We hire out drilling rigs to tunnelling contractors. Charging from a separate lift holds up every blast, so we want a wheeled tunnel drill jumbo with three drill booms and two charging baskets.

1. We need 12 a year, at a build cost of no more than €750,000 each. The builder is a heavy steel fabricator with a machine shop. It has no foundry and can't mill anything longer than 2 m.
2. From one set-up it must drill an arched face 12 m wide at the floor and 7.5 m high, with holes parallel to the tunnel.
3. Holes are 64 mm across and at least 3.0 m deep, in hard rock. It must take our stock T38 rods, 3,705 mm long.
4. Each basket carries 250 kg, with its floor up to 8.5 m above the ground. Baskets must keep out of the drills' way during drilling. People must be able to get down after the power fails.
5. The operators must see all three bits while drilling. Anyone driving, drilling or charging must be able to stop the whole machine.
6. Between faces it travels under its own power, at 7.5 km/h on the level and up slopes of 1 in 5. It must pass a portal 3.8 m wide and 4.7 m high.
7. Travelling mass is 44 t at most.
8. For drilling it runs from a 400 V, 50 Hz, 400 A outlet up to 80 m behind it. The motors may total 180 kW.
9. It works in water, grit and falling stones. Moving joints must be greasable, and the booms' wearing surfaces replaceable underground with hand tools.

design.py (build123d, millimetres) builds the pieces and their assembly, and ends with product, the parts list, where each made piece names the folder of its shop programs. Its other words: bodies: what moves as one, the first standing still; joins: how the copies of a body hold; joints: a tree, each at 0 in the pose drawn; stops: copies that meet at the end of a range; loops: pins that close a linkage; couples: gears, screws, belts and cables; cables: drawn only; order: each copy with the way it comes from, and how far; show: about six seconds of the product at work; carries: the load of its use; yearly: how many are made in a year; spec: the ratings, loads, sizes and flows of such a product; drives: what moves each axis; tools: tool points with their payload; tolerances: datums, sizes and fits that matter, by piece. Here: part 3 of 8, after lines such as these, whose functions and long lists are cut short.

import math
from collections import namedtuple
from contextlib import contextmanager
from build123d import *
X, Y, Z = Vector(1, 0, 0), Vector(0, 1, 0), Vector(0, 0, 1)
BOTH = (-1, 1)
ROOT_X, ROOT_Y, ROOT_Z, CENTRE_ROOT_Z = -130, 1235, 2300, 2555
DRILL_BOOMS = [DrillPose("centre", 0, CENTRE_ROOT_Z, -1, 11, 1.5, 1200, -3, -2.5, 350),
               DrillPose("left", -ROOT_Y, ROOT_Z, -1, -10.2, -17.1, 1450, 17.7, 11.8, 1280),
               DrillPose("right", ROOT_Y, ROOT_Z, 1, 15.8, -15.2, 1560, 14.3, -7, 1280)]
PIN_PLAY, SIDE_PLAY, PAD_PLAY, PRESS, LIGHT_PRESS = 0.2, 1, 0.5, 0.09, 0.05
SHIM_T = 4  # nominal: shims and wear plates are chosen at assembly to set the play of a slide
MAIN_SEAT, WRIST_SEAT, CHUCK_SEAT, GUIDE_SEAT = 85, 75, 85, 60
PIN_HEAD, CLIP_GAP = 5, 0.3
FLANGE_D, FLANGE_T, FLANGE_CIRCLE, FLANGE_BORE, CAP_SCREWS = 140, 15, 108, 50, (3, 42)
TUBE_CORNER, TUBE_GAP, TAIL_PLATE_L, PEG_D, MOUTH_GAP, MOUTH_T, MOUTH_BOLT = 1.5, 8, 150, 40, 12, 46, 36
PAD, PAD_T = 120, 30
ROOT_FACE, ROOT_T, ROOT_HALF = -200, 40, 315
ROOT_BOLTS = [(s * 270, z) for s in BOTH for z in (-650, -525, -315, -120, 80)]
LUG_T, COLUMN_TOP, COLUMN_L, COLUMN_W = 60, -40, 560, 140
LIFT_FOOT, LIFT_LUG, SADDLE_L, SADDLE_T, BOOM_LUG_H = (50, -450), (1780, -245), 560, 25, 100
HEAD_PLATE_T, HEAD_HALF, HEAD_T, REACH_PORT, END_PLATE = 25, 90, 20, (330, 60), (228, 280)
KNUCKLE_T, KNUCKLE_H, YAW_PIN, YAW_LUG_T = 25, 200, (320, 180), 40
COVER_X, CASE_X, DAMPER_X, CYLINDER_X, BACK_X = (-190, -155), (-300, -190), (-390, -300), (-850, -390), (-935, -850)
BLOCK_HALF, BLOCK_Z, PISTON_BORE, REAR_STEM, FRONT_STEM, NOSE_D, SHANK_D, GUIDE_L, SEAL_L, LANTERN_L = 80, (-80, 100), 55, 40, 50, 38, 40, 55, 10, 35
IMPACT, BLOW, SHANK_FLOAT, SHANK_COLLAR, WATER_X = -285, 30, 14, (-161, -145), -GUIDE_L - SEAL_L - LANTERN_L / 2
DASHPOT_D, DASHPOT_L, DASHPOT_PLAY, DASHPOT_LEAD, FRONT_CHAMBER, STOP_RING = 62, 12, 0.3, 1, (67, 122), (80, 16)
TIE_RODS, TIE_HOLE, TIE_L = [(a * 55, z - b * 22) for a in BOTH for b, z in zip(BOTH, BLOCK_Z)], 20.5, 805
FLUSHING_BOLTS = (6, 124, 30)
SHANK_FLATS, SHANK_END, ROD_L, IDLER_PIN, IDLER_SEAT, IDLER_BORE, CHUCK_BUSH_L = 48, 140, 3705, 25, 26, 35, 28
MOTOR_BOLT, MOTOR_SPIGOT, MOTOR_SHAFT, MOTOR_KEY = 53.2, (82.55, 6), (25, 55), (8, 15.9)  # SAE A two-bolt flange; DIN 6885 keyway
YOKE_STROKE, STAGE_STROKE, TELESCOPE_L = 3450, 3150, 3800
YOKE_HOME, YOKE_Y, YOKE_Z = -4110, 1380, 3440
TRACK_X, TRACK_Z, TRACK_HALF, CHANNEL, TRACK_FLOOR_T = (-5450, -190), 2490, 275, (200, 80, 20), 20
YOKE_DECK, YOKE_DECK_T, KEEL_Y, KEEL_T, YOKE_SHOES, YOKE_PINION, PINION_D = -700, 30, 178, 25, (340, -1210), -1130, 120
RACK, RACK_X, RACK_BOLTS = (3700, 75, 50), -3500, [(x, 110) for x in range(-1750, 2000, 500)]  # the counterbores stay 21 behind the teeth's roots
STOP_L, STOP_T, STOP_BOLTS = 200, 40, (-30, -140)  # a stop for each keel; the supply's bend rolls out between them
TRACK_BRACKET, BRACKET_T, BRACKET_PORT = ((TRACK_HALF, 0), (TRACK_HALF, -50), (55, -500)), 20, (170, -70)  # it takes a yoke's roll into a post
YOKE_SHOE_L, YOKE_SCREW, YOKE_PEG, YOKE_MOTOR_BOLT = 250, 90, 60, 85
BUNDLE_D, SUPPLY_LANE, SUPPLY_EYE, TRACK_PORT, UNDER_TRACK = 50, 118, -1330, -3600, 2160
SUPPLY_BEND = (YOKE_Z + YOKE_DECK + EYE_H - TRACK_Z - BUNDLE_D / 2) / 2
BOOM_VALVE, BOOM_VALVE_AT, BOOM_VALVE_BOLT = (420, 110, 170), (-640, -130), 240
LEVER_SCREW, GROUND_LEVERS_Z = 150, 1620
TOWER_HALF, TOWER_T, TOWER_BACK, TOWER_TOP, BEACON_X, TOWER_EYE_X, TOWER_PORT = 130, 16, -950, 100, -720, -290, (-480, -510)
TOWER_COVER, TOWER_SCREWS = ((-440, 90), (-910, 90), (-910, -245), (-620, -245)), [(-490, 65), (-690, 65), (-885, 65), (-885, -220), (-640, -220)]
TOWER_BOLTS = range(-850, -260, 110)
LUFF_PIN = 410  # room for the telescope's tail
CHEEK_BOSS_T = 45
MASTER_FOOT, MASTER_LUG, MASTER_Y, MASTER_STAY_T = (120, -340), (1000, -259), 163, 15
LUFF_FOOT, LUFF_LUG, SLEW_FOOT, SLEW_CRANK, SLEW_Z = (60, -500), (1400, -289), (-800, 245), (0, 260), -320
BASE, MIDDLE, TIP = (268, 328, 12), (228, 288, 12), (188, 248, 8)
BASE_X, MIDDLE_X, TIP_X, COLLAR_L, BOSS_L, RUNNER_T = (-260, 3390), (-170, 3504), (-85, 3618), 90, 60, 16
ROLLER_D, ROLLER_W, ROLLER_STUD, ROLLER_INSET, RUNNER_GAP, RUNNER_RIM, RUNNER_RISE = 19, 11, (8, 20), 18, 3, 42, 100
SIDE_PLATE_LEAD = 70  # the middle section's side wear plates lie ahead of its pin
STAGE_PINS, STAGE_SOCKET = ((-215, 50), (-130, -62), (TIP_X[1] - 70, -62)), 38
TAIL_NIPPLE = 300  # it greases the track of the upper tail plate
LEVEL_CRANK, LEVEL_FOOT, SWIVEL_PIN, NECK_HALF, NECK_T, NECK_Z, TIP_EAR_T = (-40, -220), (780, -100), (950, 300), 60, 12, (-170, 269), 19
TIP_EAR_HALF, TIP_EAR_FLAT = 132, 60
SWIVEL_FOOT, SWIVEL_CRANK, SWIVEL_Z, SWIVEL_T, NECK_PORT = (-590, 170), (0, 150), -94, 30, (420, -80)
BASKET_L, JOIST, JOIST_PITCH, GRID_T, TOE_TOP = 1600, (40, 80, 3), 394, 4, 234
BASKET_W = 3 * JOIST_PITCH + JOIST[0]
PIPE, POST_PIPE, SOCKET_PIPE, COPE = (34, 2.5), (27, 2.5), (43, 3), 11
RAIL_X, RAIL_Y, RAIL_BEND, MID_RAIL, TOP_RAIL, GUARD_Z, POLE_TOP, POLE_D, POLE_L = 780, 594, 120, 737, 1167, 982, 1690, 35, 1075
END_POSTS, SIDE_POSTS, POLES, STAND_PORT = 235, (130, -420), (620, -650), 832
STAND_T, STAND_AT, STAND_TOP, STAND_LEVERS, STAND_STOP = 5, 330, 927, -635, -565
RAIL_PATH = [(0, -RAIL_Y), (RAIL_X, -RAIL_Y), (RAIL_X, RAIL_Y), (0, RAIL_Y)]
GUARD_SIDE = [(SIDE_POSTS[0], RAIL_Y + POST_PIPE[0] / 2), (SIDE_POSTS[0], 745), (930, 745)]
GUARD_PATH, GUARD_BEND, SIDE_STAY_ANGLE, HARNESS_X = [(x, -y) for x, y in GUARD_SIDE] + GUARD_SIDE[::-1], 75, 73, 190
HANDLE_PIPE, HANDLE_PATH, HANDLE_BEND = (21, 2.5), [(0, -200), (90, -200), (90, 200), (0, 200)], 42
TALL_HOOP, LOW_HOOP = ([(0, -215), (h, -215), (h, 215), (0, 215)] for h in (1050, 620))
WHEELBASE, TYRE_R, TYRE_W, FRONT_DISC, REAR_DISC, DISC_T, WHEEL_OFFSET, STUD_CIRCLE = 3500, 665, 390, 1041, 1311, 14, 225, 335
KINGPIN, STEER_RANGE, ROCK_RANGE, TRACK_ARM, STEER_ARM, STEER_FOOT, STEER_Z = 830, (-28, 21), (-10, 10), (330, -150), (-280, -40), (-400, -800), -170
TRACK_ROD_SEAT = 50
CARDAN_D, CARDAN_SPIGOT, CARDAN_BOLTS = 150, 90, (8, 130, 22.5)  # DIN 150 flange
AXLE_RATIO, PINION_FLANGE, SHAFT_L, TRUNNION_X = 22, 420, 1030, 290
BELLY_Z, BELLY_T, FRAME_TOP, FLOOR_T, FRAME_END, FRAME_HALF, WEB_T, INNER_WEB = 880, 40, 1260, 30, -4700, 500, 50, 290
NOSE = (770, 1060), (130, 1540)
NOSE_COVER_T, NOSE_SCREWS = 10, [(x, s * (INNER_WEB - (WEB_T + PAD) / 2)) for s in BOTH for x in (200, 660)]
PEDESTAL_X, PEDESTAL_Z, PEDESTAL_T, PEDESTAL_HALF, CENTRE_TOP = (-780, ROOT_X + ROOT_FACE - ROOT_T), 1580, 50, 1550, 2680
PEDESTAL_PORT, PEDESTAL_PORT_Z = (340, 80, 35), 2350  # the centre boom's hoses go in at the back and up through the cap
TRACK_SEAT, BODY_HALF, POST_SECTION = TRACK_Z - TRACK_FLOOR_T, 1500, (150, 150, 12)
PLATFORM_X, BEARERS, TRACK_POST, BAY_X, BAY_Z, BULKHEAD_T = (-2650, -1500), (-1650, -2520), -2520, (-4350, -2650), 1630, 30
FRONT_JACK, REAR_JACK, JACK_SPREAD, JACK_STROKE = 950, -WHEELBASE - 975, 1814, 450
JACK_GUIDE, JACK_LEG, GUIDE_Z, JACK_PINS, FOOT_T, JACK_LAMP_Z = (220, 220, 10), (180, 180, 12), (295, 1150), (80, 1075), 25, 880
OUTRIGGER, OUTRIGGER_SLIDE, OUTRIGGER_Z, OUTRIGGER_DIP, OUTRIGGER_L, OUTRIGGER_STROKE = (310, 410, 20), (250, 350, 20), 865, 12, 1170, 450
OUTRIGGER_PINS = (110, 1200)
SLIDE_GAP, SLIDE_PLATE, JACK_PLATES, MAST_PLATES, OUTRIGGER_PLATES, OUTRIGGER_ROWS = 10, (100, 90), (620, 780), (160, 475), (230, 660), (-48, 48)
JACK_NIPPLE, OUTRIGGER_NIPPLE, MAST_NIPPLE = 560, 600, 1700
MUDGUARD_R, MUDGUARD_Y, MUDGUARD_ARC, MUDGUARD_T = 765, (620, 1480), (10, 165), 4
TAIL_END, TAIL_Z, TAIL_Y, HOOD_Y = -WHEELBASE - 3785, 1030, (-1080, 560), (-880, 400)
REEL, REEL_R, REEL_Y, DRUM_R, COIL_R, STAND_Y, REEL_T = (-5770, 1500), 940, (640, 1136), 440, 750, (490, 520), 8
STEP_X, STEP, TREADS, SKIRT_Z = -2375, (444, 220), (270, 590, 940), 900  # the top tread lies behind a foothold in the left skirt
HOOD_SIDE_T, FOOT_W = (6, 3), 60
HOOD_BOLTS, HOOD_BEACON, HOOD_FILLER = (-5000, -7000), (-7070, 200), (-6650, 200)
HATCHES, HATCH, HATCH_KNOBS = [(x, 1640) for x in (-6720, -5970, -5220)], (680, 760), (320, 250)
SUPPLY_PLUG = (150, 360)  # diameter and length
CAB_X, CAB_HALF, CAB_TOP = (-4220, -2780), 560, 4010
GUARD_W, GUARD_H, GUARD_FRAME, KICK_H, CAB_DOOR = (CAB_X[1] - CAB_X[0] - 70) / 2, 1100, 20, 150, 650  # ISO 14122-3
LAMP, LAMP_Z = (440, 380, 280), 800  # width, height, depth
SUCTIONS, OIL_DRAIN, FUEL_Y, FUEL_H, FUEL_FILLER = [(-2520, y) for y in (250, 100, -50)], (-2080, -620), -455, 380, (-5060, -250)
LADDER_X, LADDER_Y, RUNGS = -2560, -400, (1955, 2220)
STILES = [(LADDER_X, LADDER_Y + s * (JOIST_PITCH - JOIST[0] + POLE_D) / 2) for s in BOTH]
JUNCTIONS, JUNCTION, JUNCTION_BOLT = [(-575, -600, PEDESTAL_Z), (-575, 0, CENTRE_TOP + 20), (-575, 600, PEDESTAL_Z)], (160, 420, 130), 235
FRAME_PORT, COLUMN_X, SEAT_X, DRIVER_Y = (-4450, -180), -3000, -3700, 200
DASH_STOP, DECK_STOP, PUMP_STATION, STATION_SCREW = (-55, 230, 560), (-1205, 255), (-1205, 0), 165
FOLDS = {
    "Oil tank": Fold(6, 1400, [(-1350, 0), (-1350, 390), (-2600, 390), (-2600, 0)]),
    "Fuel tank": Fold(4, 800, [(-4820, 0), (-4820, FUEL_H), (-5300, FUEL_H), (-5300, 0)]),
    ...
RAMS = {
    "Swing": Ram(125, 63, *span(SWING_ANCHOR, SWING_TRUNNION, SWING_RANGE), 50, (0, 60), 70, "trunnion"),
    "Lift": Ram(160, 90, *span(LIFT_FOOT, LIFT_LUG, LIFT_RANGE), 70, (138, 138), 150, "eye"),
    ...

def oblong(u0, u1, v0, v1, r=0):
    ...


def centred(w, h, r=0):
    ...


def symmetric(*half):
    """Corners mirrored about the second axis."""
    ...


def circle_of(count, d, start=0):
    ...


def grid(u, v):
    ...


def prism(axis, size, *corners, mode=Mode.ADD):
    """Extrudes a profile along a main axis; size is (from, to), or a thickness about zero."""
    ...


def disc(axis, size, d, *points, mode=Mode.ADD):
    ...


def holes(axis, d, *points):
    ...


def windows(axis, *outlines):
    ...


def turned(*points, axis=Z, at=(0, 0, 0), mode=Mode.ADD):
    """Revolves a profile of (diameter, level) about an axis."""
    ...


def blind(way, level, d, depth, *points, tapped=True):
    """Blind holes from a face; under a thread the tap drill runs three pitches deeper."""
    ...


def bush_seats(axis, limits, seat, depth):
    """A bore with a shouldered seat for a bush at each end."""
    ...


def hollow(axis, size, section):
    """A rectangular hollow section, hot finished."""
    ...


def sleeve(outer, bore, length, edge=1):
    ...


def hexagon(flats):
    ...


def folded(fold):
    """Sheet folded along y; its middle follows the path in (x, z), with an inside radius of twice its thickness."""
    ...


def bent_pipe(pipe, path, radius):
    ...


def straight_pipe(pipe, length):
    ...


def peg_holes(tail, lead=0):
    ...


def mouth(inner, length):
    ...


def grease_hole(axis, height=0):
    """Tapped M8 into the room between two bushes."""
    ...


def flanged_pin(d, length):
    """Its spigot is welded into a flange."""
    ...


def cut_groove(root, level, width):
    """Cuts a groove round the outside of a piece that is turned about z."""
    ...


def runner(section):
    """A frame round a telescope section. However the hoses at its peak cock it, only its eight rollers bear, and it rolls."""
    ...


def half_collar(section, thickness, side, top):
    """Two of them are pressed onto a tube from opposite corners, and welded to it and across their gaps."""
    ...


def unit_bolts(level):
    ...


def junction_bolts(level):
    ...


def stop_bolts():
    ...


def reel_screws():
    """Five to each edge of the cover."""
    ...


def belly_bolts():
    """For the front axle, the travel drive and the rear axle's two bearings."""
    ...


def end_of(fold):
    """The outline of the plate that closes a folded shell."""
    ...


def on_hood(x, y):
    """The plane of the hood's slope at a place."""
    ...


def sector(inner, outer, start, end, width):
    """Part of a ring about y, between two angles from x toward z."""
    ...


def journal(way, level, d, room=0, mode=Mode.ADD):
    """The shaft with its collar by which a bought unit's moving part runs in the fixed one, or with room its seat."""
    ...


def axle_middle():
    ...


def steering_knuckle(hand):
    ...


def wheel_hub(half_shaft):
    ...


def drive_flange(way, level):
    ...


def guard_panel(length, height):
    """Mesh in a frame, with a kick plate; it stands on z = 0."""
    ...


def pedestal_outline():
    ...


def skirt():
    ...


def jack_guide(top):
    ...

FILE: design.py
def make_rotation_motor():
    with BuildPart() as p:
        spigot, proud = MOTOR_SPIGOT[0] - 0.05, MOTOR_SPIGOT[1]
        prism(X, (-14, 0), (0, -MOTOR_BOLT, 13), (1, 0, 46), (0, MOTOR_BOLT, 13), (-1, 0, 46))
        turned((0, proud), (spigot - 2, proud), (spigot, proud - 1), (spigot, -90), (92, -95), (92, -190), (80, -200), (0, -200), axis=X)
        turned((0, proud), (25.1, proud), (25.1, -40), (40, -40), (40, -61), (0, -61), axis=X, mode=Mode.SUBTRACT)
        holes(X, 13.5, (0, -MOTOR_BOLT), (0, MOTOR_BOLT))
    return p.part


def make_rotation_motor_shaft():
    with BuildPart() as p:
        d, end = MOTOR_SHAFT
        turned((0, -60.5), (39, -60.5), (39, -40.5), (d, -40.5), (d, end - 1), (d - 2, end), (0, end), axis=X)
        prism(X, (end - 35, end - 3), *oblong(0, d / 2 + 3, -MOTOR_KEY[0] / 2, MOTOR_KEY[0] / 2))
    return p.part


def make_flushing_head():
    with BuildPart() as p:
        seat, stop = -GUIDE_L - 2 * SEAL_L - LANTERN_L, SHANK_COLLAR[1] + SHANK_FLOAT + STOP_RING[1]
        pilot, back = CHUCK_SEAT - 0.05, COVER_X[1] - 5
        turned((STOP_RING[0], back), (pilot - 2, back), (pilot, back + 1), (pilot, COVER_X[1]), (148, COVER_X[1]), (148, -140), (100, -140), (100, -10), (80, 0),
               (GUIDE_SEAT + 2, 0), (GUIDE_SEAT, -1), (GUIDE_SEAT, seat), (SHANK_D + 1, seat), (SHANK_D + 1, stop), (STOP_RING[0], stop))
        holes(Z, 11, *circle_of(*FLUSHING_BOLTS))
        disc(X, (0, 60), 16, (0, WATER_X), mode=Mode.SUBTRACT)
        disc(X, (0, 60), 12, (0, -GUIDE_L / 2), mode=Mode.SUBTRACT)  # oiled air for the shank guide
        disc(X, (-80, 0), 7, (0, COVER_X[1] + 7.5), mode=Mode.SUBTRACT)  # the air that has passed the chuck leaves here
        disc(Y, (0, 60), 10, (0, -GUIDE_L / 2), mode=Mode.SUBTRACT)
    return p.part


def make_stop_ring():
    with BuildPart() as p:
        sleeve(STOP_RING[0] + PRESS, SHANK_D + 1, STOP_RING[1])
    return p.part


def make_tie_rod():
    with BuildPart() as p:
        disc(Z, (-TIE_L, 0), 20)
    return p.part


def make_tie_rod_nut():
    with BuildPart() as p:
        prism(Z, (0, 18), *hexagon(30))
        disc(Z, (18, 24), 26)
        holes(Z, 20)
    return p.part


def make_accumulator():
    with BuildPart() as p:
        turned((0, -16), (20, -16), (20, 0), (50, 0), (50, 24), (112, 30), (120, 40), (120, 66), (90, 88), (24, 94), (24, 108), (0, 108))
    return p.part


def make_shank_adapter():
    with BuildPart() as p:
        back, front = SHANK_COLLAR
        turned((0, back), (55, back), (55, front), (SHANK_D - 0.1, front), (SHANK_D - 0.1, 40), (38, 44), (38, SHANK_END), (0, SHANK_END))
        prism(Z, (IMPACT, back), *hexagon(SHANK_FLATS - 0.3))
        disc(Z, (-110, SHANK_END), 12, mode=Mode.SUBTRACT)
        holes(Y, 10, (0, WATER_X - SHANK_FLOAT / 2))
    return p.part


def make_coupling_sleeve():
    with BuildPart() as p:
        sleeve(56, 38, 190, 2)
    return p.part


def make_drill_rod():
    with BuildPart() as p:
        straight_pipe((38, 13), ROD_L)
    return p.part


def make_button_bit():
    with BuildPart() as p:
        turned((38, -70), (52, -70), (52, 0), (64, 30), (64, 42), (48, 50), (12, 50), (12, 0), (38, 0))
        for at in circle_of(6, 34):
            turned((0, 49), (10, 49), (10, 52), (4, 56), (0, 56), at=at)
    return p.part


# Yoke and basket boom

def make_yoke_plate():
    with BuildPart() as p:
        prism(Z, YOKE_DECK_T, (-1440, -TRACK_HALF), (130, -TRACK_HALF), (440, -190), (440, 190), (130, 335), (-1440, 335))
        holes(Z, PINION_D + 21, (YOKE_PINION, 0))
        holes(Z, 16, *[(YOKE_PINION + x, y) for x, y in grid(YOKE_MOTOR_BOLT, YOKE_MOTOR_BOLT)])
        holes(Z, 16, *[(x, YOKE_Y - ROOT_Y + s * (TOWER_HALF + FOOT_W / 2)) for x in TOWER_BOLTS for s in BOTH])
        holes(Z, 16, *[(BOOM_VALVE_AT[0] + s * BOOM_VALVE_BOLT, BOOM_VALVE_AT[1]) for s in BOTH])
    return p.part


def make_yoke_keel():
    with BuildPart() as p:
        front, back = TRACK_X[1] - YOKE_HOME - YOKE_STROKE, TRACK_X[0] - YOKE_HOME
        prism(Y, KEEL_T, *oblong(back, front, -85, YOKE_Z + YOKE_DECK - YOKE_DECK_T - TRACK_Z - CHANNEL[0] / 2))
        holes(Y, 20, *[(x + s * YOKE_SCREW, 0) for x in YOKE_SHOES for s in BOTH])
        holes(Y, YOKE_PEG, *[(x, 0) for x in YOKE_SHOES])
    return p.part


def make_yoke_shoe():
    width, half = TRACK_HALF - CHANNEL[2] - PAD_PLAY - KEEL_Y - KEEL_T / 2 - SHIM_T, CHANNEL[0] / 2 - CHANNEL[2] - PAD_PLAY
    screws = [(s * YOKE_SCREW, 0) for s in BOTH]
    with BuildPart() as p:
        prism(X, YOKE_SHOE_L, *oblong(0, math.floor(width), -half, half))
        holes(Y, YOKE_PEG)
        holes(Y, 22, *screws)
        disc(Y, (36 - SHIM_T, width), 33, *screws, mode=Mode.SUBTRACT)
    return p.part


def make_yoke_shim():
    with BuildPart() as p:
        prism(Y, (0, SHIM_T), *centred(YOKE_SHOE_L, 150, 5))
        holes(Y, YOKE_PEG + 2)
        holes(Y, 22, (-YOKE_SCREW, 0), (YOKE_SCREW, 0))
    return p.part


def make_yoke_peg():
    """It takes a shoe's load into the keel; the screws only keep the shoe on it. It is welded from the keel's inner side."""
    d = YOKE_PEG - PIN_PLAY
    with BuildPart() as p:
        turned((0, -KEEL_T - 10), (d, -KEEL_T - 10), (d, 33), (d - 2, 34), (0, 34))
    return p.part


def make_yoke_motor():
    with BuildPart() as p:
        prism(Z, (0, 15), *centred(210, 210, 20))
        turned((0, 15), (180, 15), (180, 170), (120, 180), (120, 340), (0, 340))
        disc(Z, (-20, 0), PINION_D + 20 - PIN_PLAY)
        turned((0, -20), (80.2, -20), (80.2, 40), (110, 40), (110, 71), (0, 71), mode=Mode.SUBTRACT)
        holes(Z, 17.5, *grid(YOKE_MOTOR_BOLT, YOKE_MOTOR_BOLT))
    return p.part


def make_yoke_pinion():
    with BuildPart() as p:
        turned((0, -246), (PINION_D, -246), (PINION_D, -196), (80, -196), (80, 40.5), (109, 40.5), (109, 70.5), (0, 70.5))
    return p.part


def make_yoke_rack():
    """y is taken from the pinion's axis."""
    length, depth, height = RACK
    with BuildPart() as p:
        prism(X, length, *oblong(PINION_D / 2 + SIDE_PLAY, PINION_D / 2 + SIDE_PLAY + depth, 0, height))
        holes(Z, 17.5, *RACK_BOLTS)
        disc(Z, (20, height), 38, *RACK_BOLTS, mode=Mode.SUBTRACT)
    return p.part


def make_tower_face():
    with BuildPart() as p:
        prism(X, (ROOT_FACE - 30, ROOT_FACE), *oblong(-180, 180, YOKE_DECK, TOWER_TOP + 10))
        windows(X, *[oblong(s * 170 - 30, s * 170 + 30, SLEW_Z - 80, SLEW_Z + 80, 20) for s in BOTH])
    return p.part


def make_tower_side():
    with BuildPart() as p:
        prism(Y, TOWER_T, *oblong(TOWER_BACK, ROOT_FACE - 30, YOKE_DECK, TOWER_TOP)[:3], (TOWER_BACK + 20, TOWER_TOP - 20, 20))
        holes(Y, 200, TOWER_PORT, (-750, -75))
        holes(Y, 8, *TOWER_SCREWS)
    return p.part


def make_tower_back():
    with BuildPart() as p:
        folded(FOLDS["Tower back"])
        holes(Z, 12, (BEACON_X, 0))
        holes(Z, 130, (TOWER_PORT[0], 0))
    return p.part


def make_tower_cover():
    with BuildPart() as p:
        prism(Y, 4, *TOWER_COVER)
        holes(Y, 9, *TOWER_SCREWS)
    return p.part


def make_beacon():
    with BuildPart() as p:
        turned((0, -14), (12, -14), (12, 0), (150, 0), (150, 70), (130, 75), (120, 200), (80, 225), (0, 225))
        disc(Z, (70, 232), 8, *circle_of(6, 140))  # guard
        turned((130, 232), (150, 232), (150, 240), (130, 240))
    return p.part


def make_tall_hoop():
    with BuildPart() as p:
        bent_pipe(PIPE, TALL_HOOP, RAIL_BEND)
    return p.part


def make_low_hoop():
    with BuildPart() as p:
        bent_pipe(PIPE, LOW_HOOP, RAIL_BEND)
    return p.part


def make_slew_plate():
    with BuildPart() as p:
        half = BASE[0] / 2 + BOSS_L + SIDE_PLAY
        prism(X, (70, 100), *oblong(-half, half, -590, -50))
    return p.part


def make_slew_cheek():
    foot, master = ((LUFF_PIN + x, z) for x, z in (LUFF_FOOT, MASTER_FOOT))
    with BuildPart() as p:
        prism(Y, KNUCKLE_T, (70, -590), (*foot, 85), (*master, 40), (LUFF_PIN, 0, 105), (70, -50))
        holes(Y, 70, (LUFF_PIN, 0), foot)
        holes(Y, 30, master)
    return p.part


def make_cheek_boss():
    with BuildPart() as p:
        disc(Z, (0, CHEEK_BOSS_T), 160)
        holes(Z, 70)
        blind(-Z, CHEEK_BOSS_T, 12, 24, *circle_of(3, FLANGE_CIRCLE))
    return p.part


def make_slew_rib():
    with BuildPart() as p:
        half = BASE[0] / 2 + BOSS_L + SIDE_PLAY
        prism(Z, 30, (-80, COLUMN_W / 2), (55, COLUMN_W / 2), (70, COLUMN_W / 2 + 15), (70, half), (45, half))
    return p.part


def make_slew_ear():
    with BuildPart() as p:
        prism(Z, 25, (70, 85), (70, 225), (*SLEW_CRANK, 42), (0, 130))
        holes(Z, 40, SLEW_CRANK)
    return p.part


def make_master_stay():
    with BuildPart() as p:
        foot = (LUFF_PIN + MASTER_FOOT[0], MASTER_FOOT[1])
        prism(Y, MASTER_STAY_T, (100, -470), (*foot, 36), (100, -310))
        holes(Y, 30, foot)
    return p.part


def make_stub_pin():
    return flanged_pin(70, CHEEK_BOSS_T + KNUCKLE_T + BOSS_L)


def make_luff_saddle():
    """Its wing carries the master cylinder's ears."""
    side, wing, lug = BASE[0] / 2 - 5, MASTER_Y + 60, MASTER_LUG[0] - LUFF_LUG[0]
    with BuildPart() as p:
        prism(Z, SADDLE_T, (lug - 50, 20 - side, 20), (SADDLE_L / 2 - 40, 40 - side, 40), (SADDLE_L / 2 - 40, side - 40, 40), (lug + 160, side), (lug + 50, wing - 20, 20), (lug - 50, wing - 20, 20))
    return p.part


def make_pivot_doubler():
    with BuildPart() as p:
        prism(Y, 16, *oblong(-160, 260, -140, 140, 60))
        holes(Y, 170.4)
    return p.part


def make_base_section():
    with BuildPart() as p:
        hollow(X, BASE_X, BASE)
        holes(Y, 40, STAGE_PINS[0])
        disc(Z, (0, BASE[1]), 8, (TAIL_NIPPLE, 0), mode=Mode.SUBTRACT)
        holes(Z, 26, (STAGE_PINS[0][0], 0))
    return p.part


def make_base_band():
    """It keeps the tube square at the luff cylinder's saddle."""
    return half_collar(BASE, 16, 20, 25)


def make_pivot_boss():
    with BuildPart() as p:
        sleeve(170, MAIN_SEAT, BOSS_L)
        grease_hole(X)
    return p.part


def make_base_mouth():
    with BuildPart() as p:
        mouth(MIDDLE, COLLAR_L)
    return p.part


def make_middle_section():
    with BuildPart() as p:
        hollow(X, MIDDLE_X, MIDDLE)
        holes(Y, 30, STAGE_PINS[1])
        holes(Y, 40, (STAGE_PINS[1][0], STAGE_PINS[0][1]))
        peg_holes(MIDDLE_X[0], SIDE_PLATE_LEAD)
    return p.part


def make_middle_mouth():
    with BuildPart() as p:
        mouth(TIP, COLLAR_L)
    return p.part


def make_stage_trunnion():
    """The thread is for a puller."""
    with BuildPart() as p:
        d, end = RAMS["First stage"].pin + LIGHT_PRESS, 1 - MIDDLE[2] - STAGE_SOCKET
        turned((0, end), (d - 2, end), (d, end + 1), (d, 0), (50, 0), (50, PIN_HEAD), (0, PIN_HEAD))
        blind(-Z, PIN_HEAD, 12, 20)
    return p.part


def make_tip_section():
    with BuildPart() as p:
        hollow(X, TIP_X, TIP)
        holes(Y, 56, STAGE_PINS[2])
        peg_holes(TIP_X[0])
    return p.part


def make_middle_runner():
    return runner(MIDDLE)


def make_tip_runner():
    return runner(TIP)


def make_runner_roller():
    (d, length), top = ROLLER_STUD, ROLLER_W + 1
    with BuildPart() as p:
        turned((0, -length), (d, -length), (d, 0), (15, 0), (15, 0.5), (ROLLER_D, 0.5), (ROLLER_D, top - 0.5), (15, top - 0.5), (15, top), (0, top))
        prism(Z, (top - 4, top), *hexagon(4), mode=Mode.SUBTRACT)
    return p.part


def make_tip_ear():
    with BuildPart() as p:
        back = TIP_X[1] + HEAD_PLATE_T - TELESCOPE_L
        prism(Y, TIP_EAR_T, (back, -TIP_EAR_HALF), (*LEVEL_CRANK, 45), (0, 0, 80), (back + TIP_EAR_FLAT, TIP_EAR_HALF), (back, TIP_EAR_HALF))
        holes(Y, 60)
        holes(Y, 40, LEVEL_CRANK)
    return p.part


def make_neck_cheek():
    with BuildPart() as p:
        front = SWIVEL_PIN[0] + 45
        prism(Y, NECK_T, (0, 0, 85), (190, -105), (330, NECK_Z[0]), (front, NECK_Z[0]), (front, NECK_Z[1] - 10), (front - 160, NECK_Z[1] - 10), (690, 100, -130))
        holes(Y, 120.2)
        holes(Y, 40, LEVEL_FOOT)
        holes(Y, 82, NECK_PORT)
    return p.part


def make_neck_column():
    with BuildPart() as p:
        prism(Z, NECK_Z, *centred(2 * NECK_HALF, 2 * NECK_HALF, 10))
        bush_seats(Z, NECK_Z, MAIN_SEAT, 60)
        grease_hole(X)
    return p.part

def make_neck_belly():
    with BuildPart() as p:
        prism(Z, (NECK_Z[0] - 8, NECK_Z[0]), (560, -115), (700, -75), (870, -75), (870, 75), (700, 75), (560, 115), (560, NECK_HALF), (740, NECK_HALF), (740, -NECK_HALF), (560, -NECK_HALF))
    return p.part


def make_swivel_arm():
    with BuildPart() as p:
        prism(Z, 15, (-NECK_HALF, -NECK_HALF), (-NECK_HALF, NECK_HALF), (-400, NECK_HALF), (*SWIVEL_FOOT, 38), (-520, -NECK_HALF))
        holes(Z, 30, SWIVEL_FOOT)
    return p.part


def make_swivel_plate():
    with BuildPart() as p:
        prism(Z, (-SWIVEL_T, 0), *centred(300, 500, 40))
        holes(Z, 70)
    return p.part


def make_king_pin():
    with BuildPart() as p:
        shank, end = 70 - PIN_PLAY, NECK_Z[0] - SWIVEL_PIN[1] - SIDE_PLAY
        turned((0, end), (shank - 4, end), (shank, end + 2), (shank, 15), (0, 15))
        blind(Z, end, 12, 28, *circle_of(*CAP_SCREWS))
    return p.part


def make_basket_joist():
    with BuildPart() as p:
        hollow(X, BASKET_L - 2 * JOIST[0], JOIST)
    return p.part


def make_basket_end():
    with BuildPart() as p:
        hollow(Y, BASKET_W, JOIST)
    return p.part


def make_basket_rib():
    with BuildPart() as p:
        prism(Y, JOIST_PITCH - JOIST[0], *centred(8, 60))
    return p.part


def make_basket_grid():
    with BuildPart() as p:
        prism(Z, (0, GRID_T), *centred(BASKET_L, BASKET_W))
        windows(Z, *[oblong(x - 105, x + 105, y - 14, y + 14) for x in (-385, -135, 135, 385, 625) for bay in (-1, 0, 1) for y in (bay * JOIST_PITCH + 46 * k for k in range(-3, 4))])
    return p.part


def make_toe_plate():
    """One side and one end of a basket."""
    with BuildPart() as p:
        folded(FOLDS["Toe plate"])
    return p.part


def make_lower_post():
    with BuildPart() as p:
        straight_pipe(POST_PIPE, MID_RAIL - JOIST[1] - GRID_T - COPE)
        holes(X, PIPE[0], (0, MID_RAIL - JOIST[1] - GRID_T))
    return p.part


def make_upper_post():
    with BuildPart() as p:
        straight_pipe(POST_PIPE, TOP_RAIL - MID_RAIL - 2 * COPE)
        holes(X, PIPE[0], (0, -COPE), (0, TOP_RAIL - MID_RAIL - COPE))
    return p.part


def make_basket_rail():
    with BuildPart() as p:
        bent_pipe(PIPE, RAIL_PATH, RAIL_BEND)
    return p.part


def make_hand_guard():
    with BuildPart() as p:
        bent_pipe(POST_PIPE, GUARD_PATH, GUARD_BEND)
    return p.part


def make_guard_stay():
    """The origin is on its post's axis, level with the hand guard."""
    with BuildPart() as p:
        r, outer = POST_PIPE[0] / 2, GUARD_SIDE[-1][0] - RAIL_X
        prism(Y, 6, (r, -215), (outer + 12, -r - 12), (outer + 12, -r), (outer - 20, -r), (r, -165))
    return p.part


def make_pole_cap():
    with BuildPart() as p:
        ribs = [(d, z - 4 * k) for k in range(3) for d, z in ((27, -4), (30.5, -4), (30.5, -4.5), (27, -5.5))]
        turned((0, 1.5), (33, 1.5), (35, 0), (27, 0), *ribs, (27, -15), (24, -15), (24, 0), (0, 0))
    return p.part


def make_pole_socket():
    with BuildPart() as p:
        straight_pipe(SOCKET_PIPE, TOP_RAIL - JOIST[1])
    return p.part


def make_pole():
    with BuildPart() as p:
        straight_pipe((POLE_D, 2.5), POLE_L)
    return p.part


def make_control_stand():
    back = FOLDS["Control stand"].path[-1][0]
    with BuildPart() as p:
        folded(FOLDS["Control stand"])
        holes(Z, 8, *[(STAND_LEVERS, s * LEVER_SCREW) for s in BOTH])
        holes(Z, 22.5, (STAND_STOP, 0), (STAND_LEVERS, 0))
        disc(X, (back - STAND_T, back + STAND_T), 82, (-90, STAND_PORT), (90, STAND_PORT), mode=Mode.SUBTRACT)
    return p.part


def make_basket_valve():
    length, width, height = BOOM_VALVE
    with BuildPart() as p:
        prism(Z, (0, 15), *centred(2 * BOOM_VALVE_BOLT + 50, width, 20))
        prism(Z, (15, height), *centred(length, width, 10))
        disc(Y, width + 50, 40, *[(48 * k, 60) for k in range(-3, 4)])  # solenoids
        holes(Z, 17.5, *[(s * BOOM_VALVE_BOLT, 0) for s in BOTH])
    return p.part


# Frame

def make_belly_plate():
    with BuildPart() as p:
        prism(Z, (BELLY_Z, BELLY_Z + BELLY_T), *oblong(FRAME_END, 330, -FRAME_HALF, FRAME_HALF))
        holes(Z, 24, *sum(belly_bolts(), []))
        holes(Z, 200, (-900, 0), (-2500, 0))
    return p.part


def make_frame_web():
    with BuildPart() as p:
        low = BELLY_Z + BELLY_T
        prism(Y, WEB_T, (FRAME_END, low), (350, low), (600, 470), (NOSE[0][0], 470), *NOSE, (-850, NOSE[1][1]), (-1150, FRAME_TOP), (FRAME_END, FRAME_TOP))
    return p.part


def make_frame_top():
    with BuildPart() as p:
        prism(Z, (FRAME_TOP, FRAME_TOP + FLOOR_T), *oblong(FRAME_END, -1160, -FRAME_HALF, FRAME_HALF))
        holes(Z, 16, *[p for p in unit_bolts(FRAME_TOP + FLOOR_T) if abs(p[1]) < FRAME_HALF])
        holes(Z, 160, FRAME_PORT)
    return p.part


def make_nose_cover():
    with BuildPart() as p:
        prism(Z, (0, NOSE_COVER_T), *oblong(30, math.dist(*NOSE), -460, 460))
        holes(Z, 14, *NOSE_SCREWS)
    return p.part


def make_nose_wall():
    with BuildPart() as p:
        prism(X, (NOSE[0][0], FRONT_JACK - OUTRIGGER[0] / 2), *symmetric((600, 440), (600, 930), (FRAME_HALF, NOSE[0][1])))
    return p.part


def make_pedestal_floor():
    with BuildPart() as p:
        back, front = PEDESTAL_X[0] - 40, PEDESTAL_X[1] + 30
        half = (back, PEDESTAL_HALF), (front, PEDESTAL_HALF), (front, 1000), (NOSE[1][0], 460)
        prism(Z, (NOSE[1][1], PEDESTAL_Z), *half, *((x, -y) for x, y in reversed(half)))
        holes(Z, 16, *junction_bolts(PEDESTAL_Z))
    return p.part


def make_pedestal_face():
    with BuildPart() as p:
        prism(X, (PEDESTAL_X[1] - PEDESTAL_T, PEDESTAL_X[1]), *pedestal_outline())
        holes(X, 24, *[(boom.y + y, boom.z + z) for boom in DRILL_BOOMS for y, z in ROOT_BOLTS])
    return p.part


def make_pedestal_back():
    with BuildPart() as p:
        prism(X, (PEDESTAL_X[0], PEDESTAL_X[0] + PEDESTAL_T), *pedestal_outline())
        windows(X, [(y, z + PEDESTAL_PORT_Z, r) for y, z, r in centred(*PEDESTAL_PORT)])
    return p.part


def make_pedestal_wall():
    with BuildPart() as p:
        prism(Y, 25, *oblong(PEDESTAL_X[0] + PEDESTAL_T, PEDESTAL_X[1] - PEDESTAL_T, PEDESTAL_Z, TRACK_SEAT))
        holes(Y, 160, (sum(PEDESTAL_X) / 2, 1870))
    return p.part


def make_pedestal_cap():
    with BuildPart() as p:
        prism(Z, (CENTRE_TOP, CENTRE_TOP + 20), *oblong(PEDESTAL_X[0] + 10, PEDESTAL_X[1] - 10, -ROOT_HALF, ROOT_HALF))
        windows(Z, [(x + JUNCTIONS[1][0], y, r) for y, x, r in centred(*PEDESTAL_PORT)])
        holes(Z, 16, *junction_bolts(CENTRE_TOP + 20))
    return p.part


def make_mudguard():
    with BuildPart() as p:
        sector(MUDGUARD_R - MUDGUARD_T, MUDGUARD_R, *MUDGUARD_ARC, MUDGUARD_Y[1] - MUDGUARD_Y[0])
    return p.part


def make_mudguard_rim():
    with BuildPart() as p:
        sector(MUDGUARD_R - 70, MUDGUARD_R - MUDGUARD_T, *MUDGUARD_ARC, 6)
    return p.part


def make_bearer():
    with BuildPart() as p:
        hollow(Y, BODY_HALF - FRAME_HALF - 10, (150, 250, 12))
    return p.part


def make_platform():
    """Turned over on the left."""
    with BuildPart() as p:
        prism(Z, FLOOR_T, *oblong(*PLATFORM_X, FRAME_HALF, BODY_HALF - 10))
        holes(Z, 16, *[(x, abs(y)) for x, y in unit_bolts(FRAME_TOP + FLOOR_T) if abs(y) > FRAME_HALF])
        holes(Z, 110, (OIL_DRAIN[0], -OIL_DRAIN[1]))
    return p.part


def make_side_skirt():
    with BuildPart() as p:
        skirt()
        holes(Y, 8, (-2830, 1400), (-2830, 1550))
    return p.part


def make_step_skirt():
    with BuildPart() as p:
        skirt()
        windows(Y, oblong(STEP_X - 60, STEP_X + STEP[0] / 2 - 5, TREADS[2], TREADS[2] + 200, 20))
    return p.part


def make_step_side():
    with BuildPart() as p:
        prism(X, 8, *oblong(-STEP[1] / 2, STEP[1] / 2, TREADS[0] - 10, FRAME_TOP))
    return p.part


def make_step_tread():
    with BuildPart() as p:
        prism(Z, 6, *centred(*STEP))
        windows(Z, *[oblong(-180, 180, y - 12, y + 12, 8) for y in (-60, 0, 60)])
    return p.part


def make_grab_handle():
    with BuildPart() as p:
        bent_pipe(HANDLE_PIPE, HANDLE_PATH, HANDLE_BEND)
    return p.part


def make_bulkhead():
    with BuildPart() as p:
        prism(X, BULKHEAD_T, *oblong(10 - BODY_HALF, BODY_HALF - 10, FRAME_TOP + FLOOR_T, BAY_Z - FLOOR_T))
        holes(X, 160, (-300, 1445), (300, 1445))
    return p.part


def make_bay_floor():
    with BuildPart() as p:
        prism(Z, (BAY_Z - FLOOR_T, BAY_Z), *oblong(*BAY_X, 10 - BODY_HALF, BODY_HALF - 10))
        holes(Z, 16, *unit_bolts(BAY_Z))
    return p.part


def make_track_post():
    with BuildPart() as p:
        hollow(Z, (FRAME_TOP + FLOOR_T, TRACK_SEAT), POST_SECTION)
    return p.part


def make_track_bracket():
    with BuildPart() as p:
        prism(X, BRACKET_T, *symmetric(*TRACK_BRACKET))
        holes(X, 45, *symmetric(BRACKET_PORT))
    return p.part


def make_track_floor():
    with BuildPart() as p:
        prism(Z, TRACK_FLOOR_T, *oblong(TRACK_X[0] - STOP_L, TRACK_X[1], -TRACK_HALF, TRACK_HALF))
        windows(Z, oblong(TRACK_PORT - 30, TRACK_PORT + SUPPLY_BEND + 30, -SUPPLY_LANE - 32, 32 - SUPPLY_LANE, 30))
        holes(Z, 16, *[(RACK_X + x, y) for x, y in RACK_BOLTS])
        holes(Z, 17.5, *stop_bolts())
    return p.part


def make_track_channel():
    with BuildPart() as p:
        high, wide, wall = CHANNEL
        prism(X, TRACK_X, *oblong(-high / 2, high / 2, 0, wide))
        windows(X, oblong(wall - high / 2, high / 2 - wall, wall, 2 * wide))
    return p.part


def make_track_end():
    with BuildPart() as p:
        prism(X, 20, *centred(2 * TRACK_HALF, CHANNEL[0]))
        windows(X, centred(250, 120, 15), *[oblong(s * 225 - 25, s * 225 + 25, -60, 60, 12) for s in BOTH])
    return p.part


def make_track_stop():
    with BuildPart() as p:
        prism(Y, STOP_T, (0, 0), (0, CHANNEL[0]), (-50, CHANNEL[0]), (-STOP_L, 30), (-STOP_L, 0))
        blind(Z, 0, 16, 26, *[(x, 0) for x in STOP_BOLTS])
    return p.part


def make_upper_floor():
    with BuildPart() as p:
        prism(Z, (TRACK_SEAT, TRACK_Z), *oblong(BAY_X[0], LADDER_X, TRACK_HALF - ROOT_Y, ROOT_Y - TRACK_HALF))
        holes(Z, POLE_D, *STILES)
        holes(Z, 16, *[(x + u, DRIVER_Y + v) for x in (SEAT_X, COLUMN_X) for u, v in grid(130, 270)])
        holes(Z, 200, (COLUMN_X, DRIVER_Y))
    return p.part


def make_cab_post():
    with BuildPart() as p:
        hollow(Z, (TRACK_Z, CAB_TOP), (70, 70, 8))
    return p.part


def make_cab_roof():
    with BuildPart() as p:
        prism(Z, (0, 6), *oblong(CAB_X[0] - 50, CAB_X[1] + 50, -CAB_HALF - 60, CAB_HALF + 60, 30))
    return p.part


def make_cab_mesh():
    return guard_panel(GUARD_W, GUARD_H)


def make_driver_seat():
    with BuildPart() as p:
        prism(Z, (0, 15), *centred(320, 600, 20))
        prism(Z, (15, 330), *centred(280, 280, 30))
        prism(Y, 470, (200, 380, 50), (-170, 435), (-240, 900, 45), (-230, 380, 50))
        disc(Z, (0, 15), 17.5, *grid(130, 270), mode=Mode.SUBTRACT)
    return p.part


def make_steering_column():
    with BuildPart() as p:
        prism(Z, (0, 15), *centred(320, 600, 20))
        prism(Y, 260, (-100, 15), (120, 15), (120, 640), (0, 700), (-100, 600))
        turned((0, 0), (50, 0), (50, 170), (340, 200), (380, 200), (380, 228), (330, 228), (330, 212), (0, 195), axis=Vector(-0.5, 0, 1), at=(-30, 0, 640))
        prism(Z, (DASH_STOP[2] - 6, DASH_STOP[2]), *oblong(-95, 110, 120, 290, 10))  # the dash, with its switches
        prism(Z, (DASH_STOP[2] - 60, DASH_STOP[2]), *oblong(-10, 110, 120, 290, 10))
        disc(Z, (DASH_STOP[2], DASH_STOP[2] + 15), 22, *[(x, y) for x in (15, 50, 85) for y in range(155, 280, 36)])
        holes(Z, 22.5, DASH_STOP)
        disc(Z, (0, 15), 17.5, *grid(130, 270), mode=Mode.SUBTRACT)
    return p.part


def make_extinguisher():
    with BuildPart() as p:
        turned((0, 0), (140, 0), (140, 380), (100, 430), (36, 450), (36, 510), (0, 510), at=(-110, 72, 1080))
        prism(Y, (0, 4), *oblong(-150, 25, 1370, 1580, 10))
        holes(Y, 9, (0, 1400), (0, 1550))
    return p.part


# Outriggers and jacks

def make_outrigger_beam():
    with BuildPart() as p:
        lean = 300 * math.tan(math.radians(OUTRIGGER_DIP))
        hollow(X, (-100, OUTRIGGER_L), OUTRIGGER)
        windows(Y, ((lean, -300), (-lean, 300), (-200, 300), (-200, -300)))
        holes(Z, 30, (OUTRIGGER_PINS[0], 0))
        holes(Z, 8, (OUTRIGGER_NIPPLE, 0))
        disc(Z, (0, OUTRIGGER[1]), 35, (OUTRIGGER_PINS[0], 80), mode=Mode.SUBTRACT)
    return p.part


def make_outrigger_collar():
    return half_collar(OUTRIGGER, 25, 25, 30)


def make_outrigger_slide():
    with BuildPart() as p:
        lean = 300 * math.tan(math.radians(OUTRIGGER_DIP))
        end = (JACK_SPREAD - JACK_GUIDE[0] / 2 - 25) / math.cos(math.radians(OUTRIGGER_DIP)) - OUTRIGGER_STROKE
        hollow(X, (180, end + 100), OUTRIGGER_SLIDE)
        windows(Y, ((end + lean, -300), (end - lean, 300), (end + 200, 300), (end + 200, -300)))
        holes(Z, 30, (OUTRIGGER_PINS[1], 0))
        for axis in Y, Z:
            holes(axis, PEG_D, *[(x, row) for x in OUTRIGGER_PLATES for row in OUTRIGGER_ROWS])
    return p.part


def make_outrigger_tail_plate():
    with BuildPart() as p:
        w, h, wall = OUTRIGGER_SLIDE
        prism(X, (160, 180), *oblong(45, w / 2 - 6, 6 - h / 2, h / 2 - 6, 24))
    return p.part


def make_jack_seat():
    with BuildPart() as p:
        prism(Y, 25, *centred(295, 410, 25))
    return p.part


def make_front_jack_guide():
    return jack_guide(GUIDE_Z[1])


def make_rear_jack_guide():
    with BuildPart() as p:
        add(jack_guide(TRACK_SEAT))
        disc(X, (-JACK_GUIDE[0], 0), 8, *[(0, GROUND_LEVERS_Z + s * LEVER_SCREW) for s in BOTH], mode=Mode.SUBTRACT)
    return p.part


def make_jack_cap():
    with BuildPart() as p:
        prism(Z, (0, 10), *centred(*JACK_GUIDE[:2], 14))
    return p.part


def make_jack_collar():
    with BuildPart() as p:
        w, _, wall = JACK_GUIDE
        prism(Z, (-20, 0), *centred(w + 24, w + 24, 24))
        windows(Z, centred(w - 2 * wall + 2, w - 2 * wall + 2, 5))
        windows(Z, centred(w - 6, RAMS["Jack"].pin + 20, 5))  # room for the leg's pin with the jack drawn up
    return p.part


def make_rear_jack_beam():
    with BuildPart() as p:
        hollow(Y, ROOT_Y - JACK_GUIDE[0] / 2 - FRAME_HALF, (180, 320, 16))
    return p.part


def make_jack_leg():
    with BuildPart() as p:
        hollow(Z, (FOOT_T, 830), JACK_LEG)
        holes(X, 60, (0, JACK_PINS[0]))
        for axis in X, Y:
            holes(axis, PEG_D, *[(0, z) for z in JACK_PLATES])
    return p.part


def make_jack_foot():
    with BuildPart() as p:
        prism(Z, (0, FOOT_T), *centred(350, 350, 40))
        holes(Z, 26, (60, 60))
    return p.part


def make_lamp_pad():
    """A tapped pad, which also serves as a stay or a hanger."""
    with BuildPart() as p:
        prism(X, (0, PAD_T), *centred(PAD, PAD, 8))
        holes(X, 12)
    return p.part


def make_work_lamp():
    with BuildPart() as p:
        prism(X, (0, 130), *centred(200, 200, 18))
        prism(X, (115, 130), *centred(150, 130, 12), mode=Mode.SUBTRACT)
        disc(X, (-16, 0), 12)
    return p.part


def make_work_lamp_lens():
    with BuildPart() as p:
        prism(X, (115, 124), *centred(150, 130, 12))
    return p.part


def make_lamp_guard():
    with BuildPart() as p:
        folded(FOLDS["Lamp guard"])
        holes(X, 13.5)
        holes(Z, 25)
    return p.part


def make_floodlight():
    with BuildPart() as p:
        prism(X, (-100, LAMP[2] / 2), *centred(LAMP[0] - 6, LAMP[1] - 16, 20))
        prism(X, (100, LAMP[2] / 2), *centred(350, 300, 25), mode=Mode.SUBTRACT)
        disc(X, (LAMP[2] / 2, LAMP[2] / 2 + 8), 20, *grid(195, 160))  # the bezel's screws
        for s in BOTH:
            disc(Y, 360, 8, (130, s * 55))
            blind(Y * -s, s * (LAMP[0] / 2 - 3), 12, 32)
    return p.part


def make_floodlight_lens():
    with BuildPart() as p:
        prism(X, (100, 120), *centred(350, 300, 25))
    return p.part


# Running gear

def make_front_axle():
    with BuildPart() as p:
        axle_middle()
        prism(Y, 2 * FRONT_DISC - 402, *centred(200, 220, 40))
        turned((0, 0), (300, 0), (150, PINION_FLANGE - 30), (0, PINION_FLANGE - 30), axis=-X)
        for s in BOTH:
            prism(Z, (90, BELLY_Z - TYRE_R - 35), *oblong(-100, 100, s * 385 - 70, s * 385 + 70))
            prism(Z, (BELLY_Z - TYRE_R - 35, BELLY_Z - TYRE_R), *oblong(-215, 215, s * 385 - 70, s * 385 + 70, 20))
            journal(Y * -s, s * (FRONT_DISC - 200), 100, 0.5, Mode.SUBTRACT)
        holes(Y, 58)
        journal(X, 29 - PINION_FLANGE, 70, 0.5, Mode.SUBTRACT)
        disc(X, (-330, 32), 64, mode=Mode.SUBTRACT)
        holes(Z, 26, *belly_bolts()[0])
    return p.part


def make_front_hub():
    return wheel_hub(FRONT_DISC - 31)


def make_front_pinion():
    with BuildPart() as p:
        drive_flange(X, -PINION_FLANGE)
        journal(X, 29 - PINION_FLANGE, 70)
        disc(X, (-330, 30), 60)
    return p.part


def make_rear_axle():
    with BuildPart() as p:
        axle_middle()
        prism(Y, 2 * KINGPIN - 260, *centred(190, 180, 40))
        prism(Z, 180, (0, -KINGPIN, 70), (0, KINGPIN, 70))
        turned((0, -TRUNNION_X - 45), (179.8, -TRUNNION_X - 45), (179.8, 41 - TRUNNION_X), (240, 41 - TRUNNION_X), (240, TRUNNION_X - 41), (179.8, TRUNNION_X - 41),
               (179.8, PINION_FLANGE - 30), (0, PINION_FLANGE - 30), axis=X)
        foot = (STEER_FOOT[0], KINGPIN + STEER_FOOT[1])
        for low, high in (-66, -25), (25, 46):
            prism(Z, (STEER_Z + low, STEER_Z + high), (*foot, 40), (-60, foot[1], 70))
        disc(Z, (STEER_Z - 30, -100), 130, (-60, foot[1]))
        disc(Z, (STEER_Z - 66, STEER_Z + 46), 40, foot, mode=Mode.SUBTRACT)
        holes(Z, 70, (0, -KINGPIN), (0, KINGPIN))
        journal(-X, PINION_FLANGE - 29, 70, 0.5, Mode.SUBTRACT)
    return p.part


def make_axle_bearing():
    with BuildPart() as p:
        top = BELLY_Z - TYRE_R
        prism(X, 80, *symmetric((0, 0, 112), (135, top - 35), (235, top - 35), (235, top)))
        holes(X, 180)
        holes(Z, 26, (0, -190), (0, 190))
    return p.part


def make_rear_pinion():
    with BuildPart() as p:
        drive_flange(-X, PINION_FLANGE)
        journal(-X, PINION_FLANGE - 29, 70)
    return p.part


def make_left_knuckle():
    return steering_knuckle(-1)


def make_right_knuckle():
    return steering_knuckle(1)


def make_rear_hub():
    return wheel_hub(0)


def make_track_rod():
    half = KINGPIN + TRACK_ARM[1]
    with BuildPart() as p:
        prism(Y, 2 * half + 80, *centred(70, 45))
        holes(Z, TRACK_ROD_SEAT, (0, -half), (0, half))
        for s in BOTH:
            disc(Y, tuple(sorted((s * half, s * (half + 40)))), 8, mode=Mode.SUBTRACT)
    return p.part


def make_track_rod_bush():
    """Its collar bears the rod's weight in the fork."""
    with BuildPart() as p:
        turned((40, -24), (64, -24), (64, -21), (TRACK_ROD_SEAT + PRESS, -21), (TRACK_ROD_SEAT + PRESS, 24), (40, 24))
        cut_groove(TRACK_ROD_SEAT - 3, 1.5, 10)
        holes(Y, 4, (0, 1.5))
    return p.part


def make_tyre():
    with BuildPart() as p:
        d, half = 2 * TYRE_R, TYRE_W / 2
        side = [(610, 130), (680, 140), (900, half), (1150, half), (d - 50, half - 22), (d, half - 75)]
        turned(*side, *((a, -b) for a, b in reversed(side)))
        for s in BOTH:
            with Locations(*[Rot(0, 0, 15 * k + 3.75 * s) * Pos(TYRE_R, 0, s * 110) * Rot(s * 25, 0, 0) for k in range(24)]):
                Box(70, 45, 230, mode=Mode.SUBTRACT)
    return p.part


def make_rim():
    with BuildPart() as p:
        face = WHEEL_OFFSET - DISC_T
        turned((281, face), (420, face), (575, 110), (585, -155), (680, -155), (680, -140), (610, -130), (610, 130), (680, 140), (680, 155), (560, 150), (430, WHEEL_OFFSET), (281, WHEEL_OFFSET))
        holes(Z, 22, *circle_of(10, STUD_CIRCLE))
    return p.part


def make_travel_drive():
    with BuildPart() as p:
        top, half = BELLY_Z - TYRE_R, WHEELBASE / 2 - PINION_FLANGE - SHAFT_L - 30
        prism(X, 2 * half, *oblong(-160, 160, -190, top - 20, 70))
        prism(Z, (top - 35, top), *centred(480, 510, 20))
        turned((0, 150), (260, 150), (260, 380), (190, 400), (190, 520), (0, 520), axis=-Y)
        holes(Z, 26, *grid(200, 215))
        disc(X, 2 * half, 70.2, mode=Mode.SUBTRACT)
    return p.part


def make_travel_output():
    with BuildPart() as p:
        half = WHEELBASE / 2 - PINION_FLANGE - SHAFT_L
        disc(X, 2 * half - 20, 70)
        for s in BOTH:
            drive_flange(X * -s, s * half)
    return p.part


def make_cardan_shaft():
    with BuildPart() as p:
        side = [(0, SHAFT_L / 2 - 3), (CARDAN_SPIGOT, SHAFT_L / 2 - 3), (CARDAN_SPIGOT, SHAFT_L / 2), (CARDAN_D, SHAFT_L / 2), (CARDAN_D, SHAFT_L / 2 - 14),
            (80, SHAFT_L / 2 - 14), (80, 420), (100, 410), (100, 330), (90, 320)]
        turned(*side, *((d, -x) for d, x in reversed(side)), axis=X)
        holes(X, 13.5, *circle_of(*CARDAN_BOLTS))
    return p.part


# Tail and cable reel

def make_tail_wall():
    with BuildPart() as p:
        prism(X, (FRAME_END - 40, FRAME_END), *oblong(TAIL_Y[0], REEL_Y[1] + 160, 500, FRAME_TOP + FLOOR_T, 30))
        holes(X, 150, (0, 1150))
    return p.part


def make_tail_web():
    with BuildPart() as p:
        prism(Y, 40, (FRAME_END - 40, 540), (-5700, 540), (TAIL_END + 40, 880), (TAIL_END + 40, TAIL_Z - FLOOR_T), (FRAME_END - 40, TAIL_Z - FLOOR_T))
    return p.part


def make_tail_floor():
    with BuildPart() as p:
        prism(Z, (TAIL_Z - FLOOR_T, TAIL_Z), *oblong(TAIL_END + 40, FRAME_END - 40, *TAIL_Y))
        holes(Z, 16, *unit_bolts(TAIL_Z), *[(x, y + s * (HOOD_SIDE_T[s > 0] + FOOT_W / 2)) for x in HOOD_BOLTS for s, y in zip(BOTH, HOOD_Y)])
        holes(Z, 20, (FUEL_FILLER[0], FUEL_FILLER[1] + FUEL_Y))
    return p.part


def make_bumper():
    with BuildPart() as p:
        prism(X, (TAIL_END, TAIL_END + 40), *oblong(TAIL_Y[0], REEL_Y[1] + 160, 850, TAIL_Z + 20, 30))
    return p.part


def make_reel_guard():
    with BuildPart() as p:
        front, back = FRAME_END - 40, TAIL_END + 40
        prism(Y, 20, (front, 510), (-5850, 510), (back, 870), (back, TAIL_Z), (front, TAIL_Z))
        windows(Y, oblong(-5780, front - 90, 600, 930, 25), ((-5895, 645, 25), (-6900, 905, 25), (-5895, 905, 25)))
    return p.part


def make_reel_stand():
    with BuildPart() as p:
        prism(Y, STAND_Y, *symmetric((0, 0, 230), (420, TAIL_Z - REEL[1])))
        holes(Y, 262)
        holes(Y, 16, *circle_of(4, 330, 45))
    return p.part


def make_reel_drive():
    with BuildPart() as p:
        turned((0, 130), (200, 130), (250, 280), (250, STAND_Y[0] - 15), (380, STAND_Y[0] - 15), (380, STAND_Y[0]), (260, STAND_Y[0]), (260, REEL_Y[0] - 39), (0, REEL_Y[0] - 39), axis=Y)
        journal(-Y, REEL_Y[0] - 38, 120, 0.5, Mode.SUBTRACT)
        holes(Y, 17.5, *circle_of(4, 330, 45))
    return p.part


def make_reel_hub():
    with BuildPart() as p:
        disc(Y, (REEL_Y[0] - 38, REEL_Y[0]), 250)
        holes(Y, 16, *circle_of(6, 200))
        journal(-Y, REEL_Y[0] - 38, 120)
    return p.part


def make_reel_flange():
    """Four rings on eight spokes."""
    with BuildPart() as p:
        disc(Y, REEL_T, 2 * REEL_R)
        with BuildSketch(Plane.XZ) as gaps:
            for r in range(REEL_R - 35, 520, -105):
                Circle(r)
                Circle(r - 75, mode=Mode.SUBTRACT)
            for angle in range(0, 180, 45):
                Rectangle(2 * REEL_R, 50, rotation=angle, mode=Mode.SUBTRACT)
        extrude(gaps.sketch, REEL_T, both=True, mode=Mode.SUBTRACT)
        holes(Y, 480)
        holes(Y, 8, *reel_screws())
    return p.part


def make_reel_hub_plate():
    with BuildPart() as p:
        disc(Y, (0, 20), 600)
        holes(Y, 17.5, *circle_of(6, 200))
        holes(Y, 90)
    return p.part


def make_reel_drum():
    """The cable's inner end passes through the gap."""
    with BuildPart() as p:
        sector(DRUM_R - 6, DRUM_R, 6, 354, REEL_Y[1] - REEL_Y[0])
    return p.part


def make_reel_cover():
    with BuildPart() as p:
        prism(Y, 4, *[(*p, 25) for p in circle_of(4, 900)])
        holes(Y, 9, *reel_screws())
    return p.part


def make_trailing_cable():
    with BuildPart() as p:
        turns = [(2 * COIL_R - (0 if k % 3 else 40), 62 * k / 3 - 248) for k in range(25)]
        turned((2 * DRUM_R + 0.6, -248), *turns, (2 * DRUM_R + 0.6, 248), axis=Y)
    return p.part


def make_mains_plug():
    with BuildPart() as p:
        d, length = SUPPLY_PLUG
        turned((0, 0), (d - 25, 0), (d - 25, 90), (d, 90), (d, 240), (85, 310), (85, length), (0, length), axis=X)
    return p.part


def make_hood():
    with BuildPart() as p:
        folded(FOLDS["Hood"])
        holes(Z, 120, (-6000, -440))
        with Locations(on_hood(HOOD_FILLER[0], HOOD_FILLER[1] - sum(HOOD_Y) / 2)):
            Cylinder(31, 20, mode=Mode.SUBTRACT)
        windows(X, *[oblong(-500, 300, z, z + 45, 15) for z in range(1200, 1850, 80)])
    return p.part


def make_left_hood_side():
    with BuildPart() as p:
        prism(Y, HOOD_SIDE_T[0], *end_of(FOLDS["Hood"]), (FOLDS["Hood"].path[0][0], TAIL_Z))
        windows(Y, *[[(x + u, z + v, r) for u, v, r in centred(HATCH[0] - 80, HATCH[1] - 80, 30)] for x, z in HATCHES])
        holes(Y, 8, *[(x + u, z + v) for x, z in HATCHES for u, v in grid(*HATCH_KNOBS)])
    return p.part
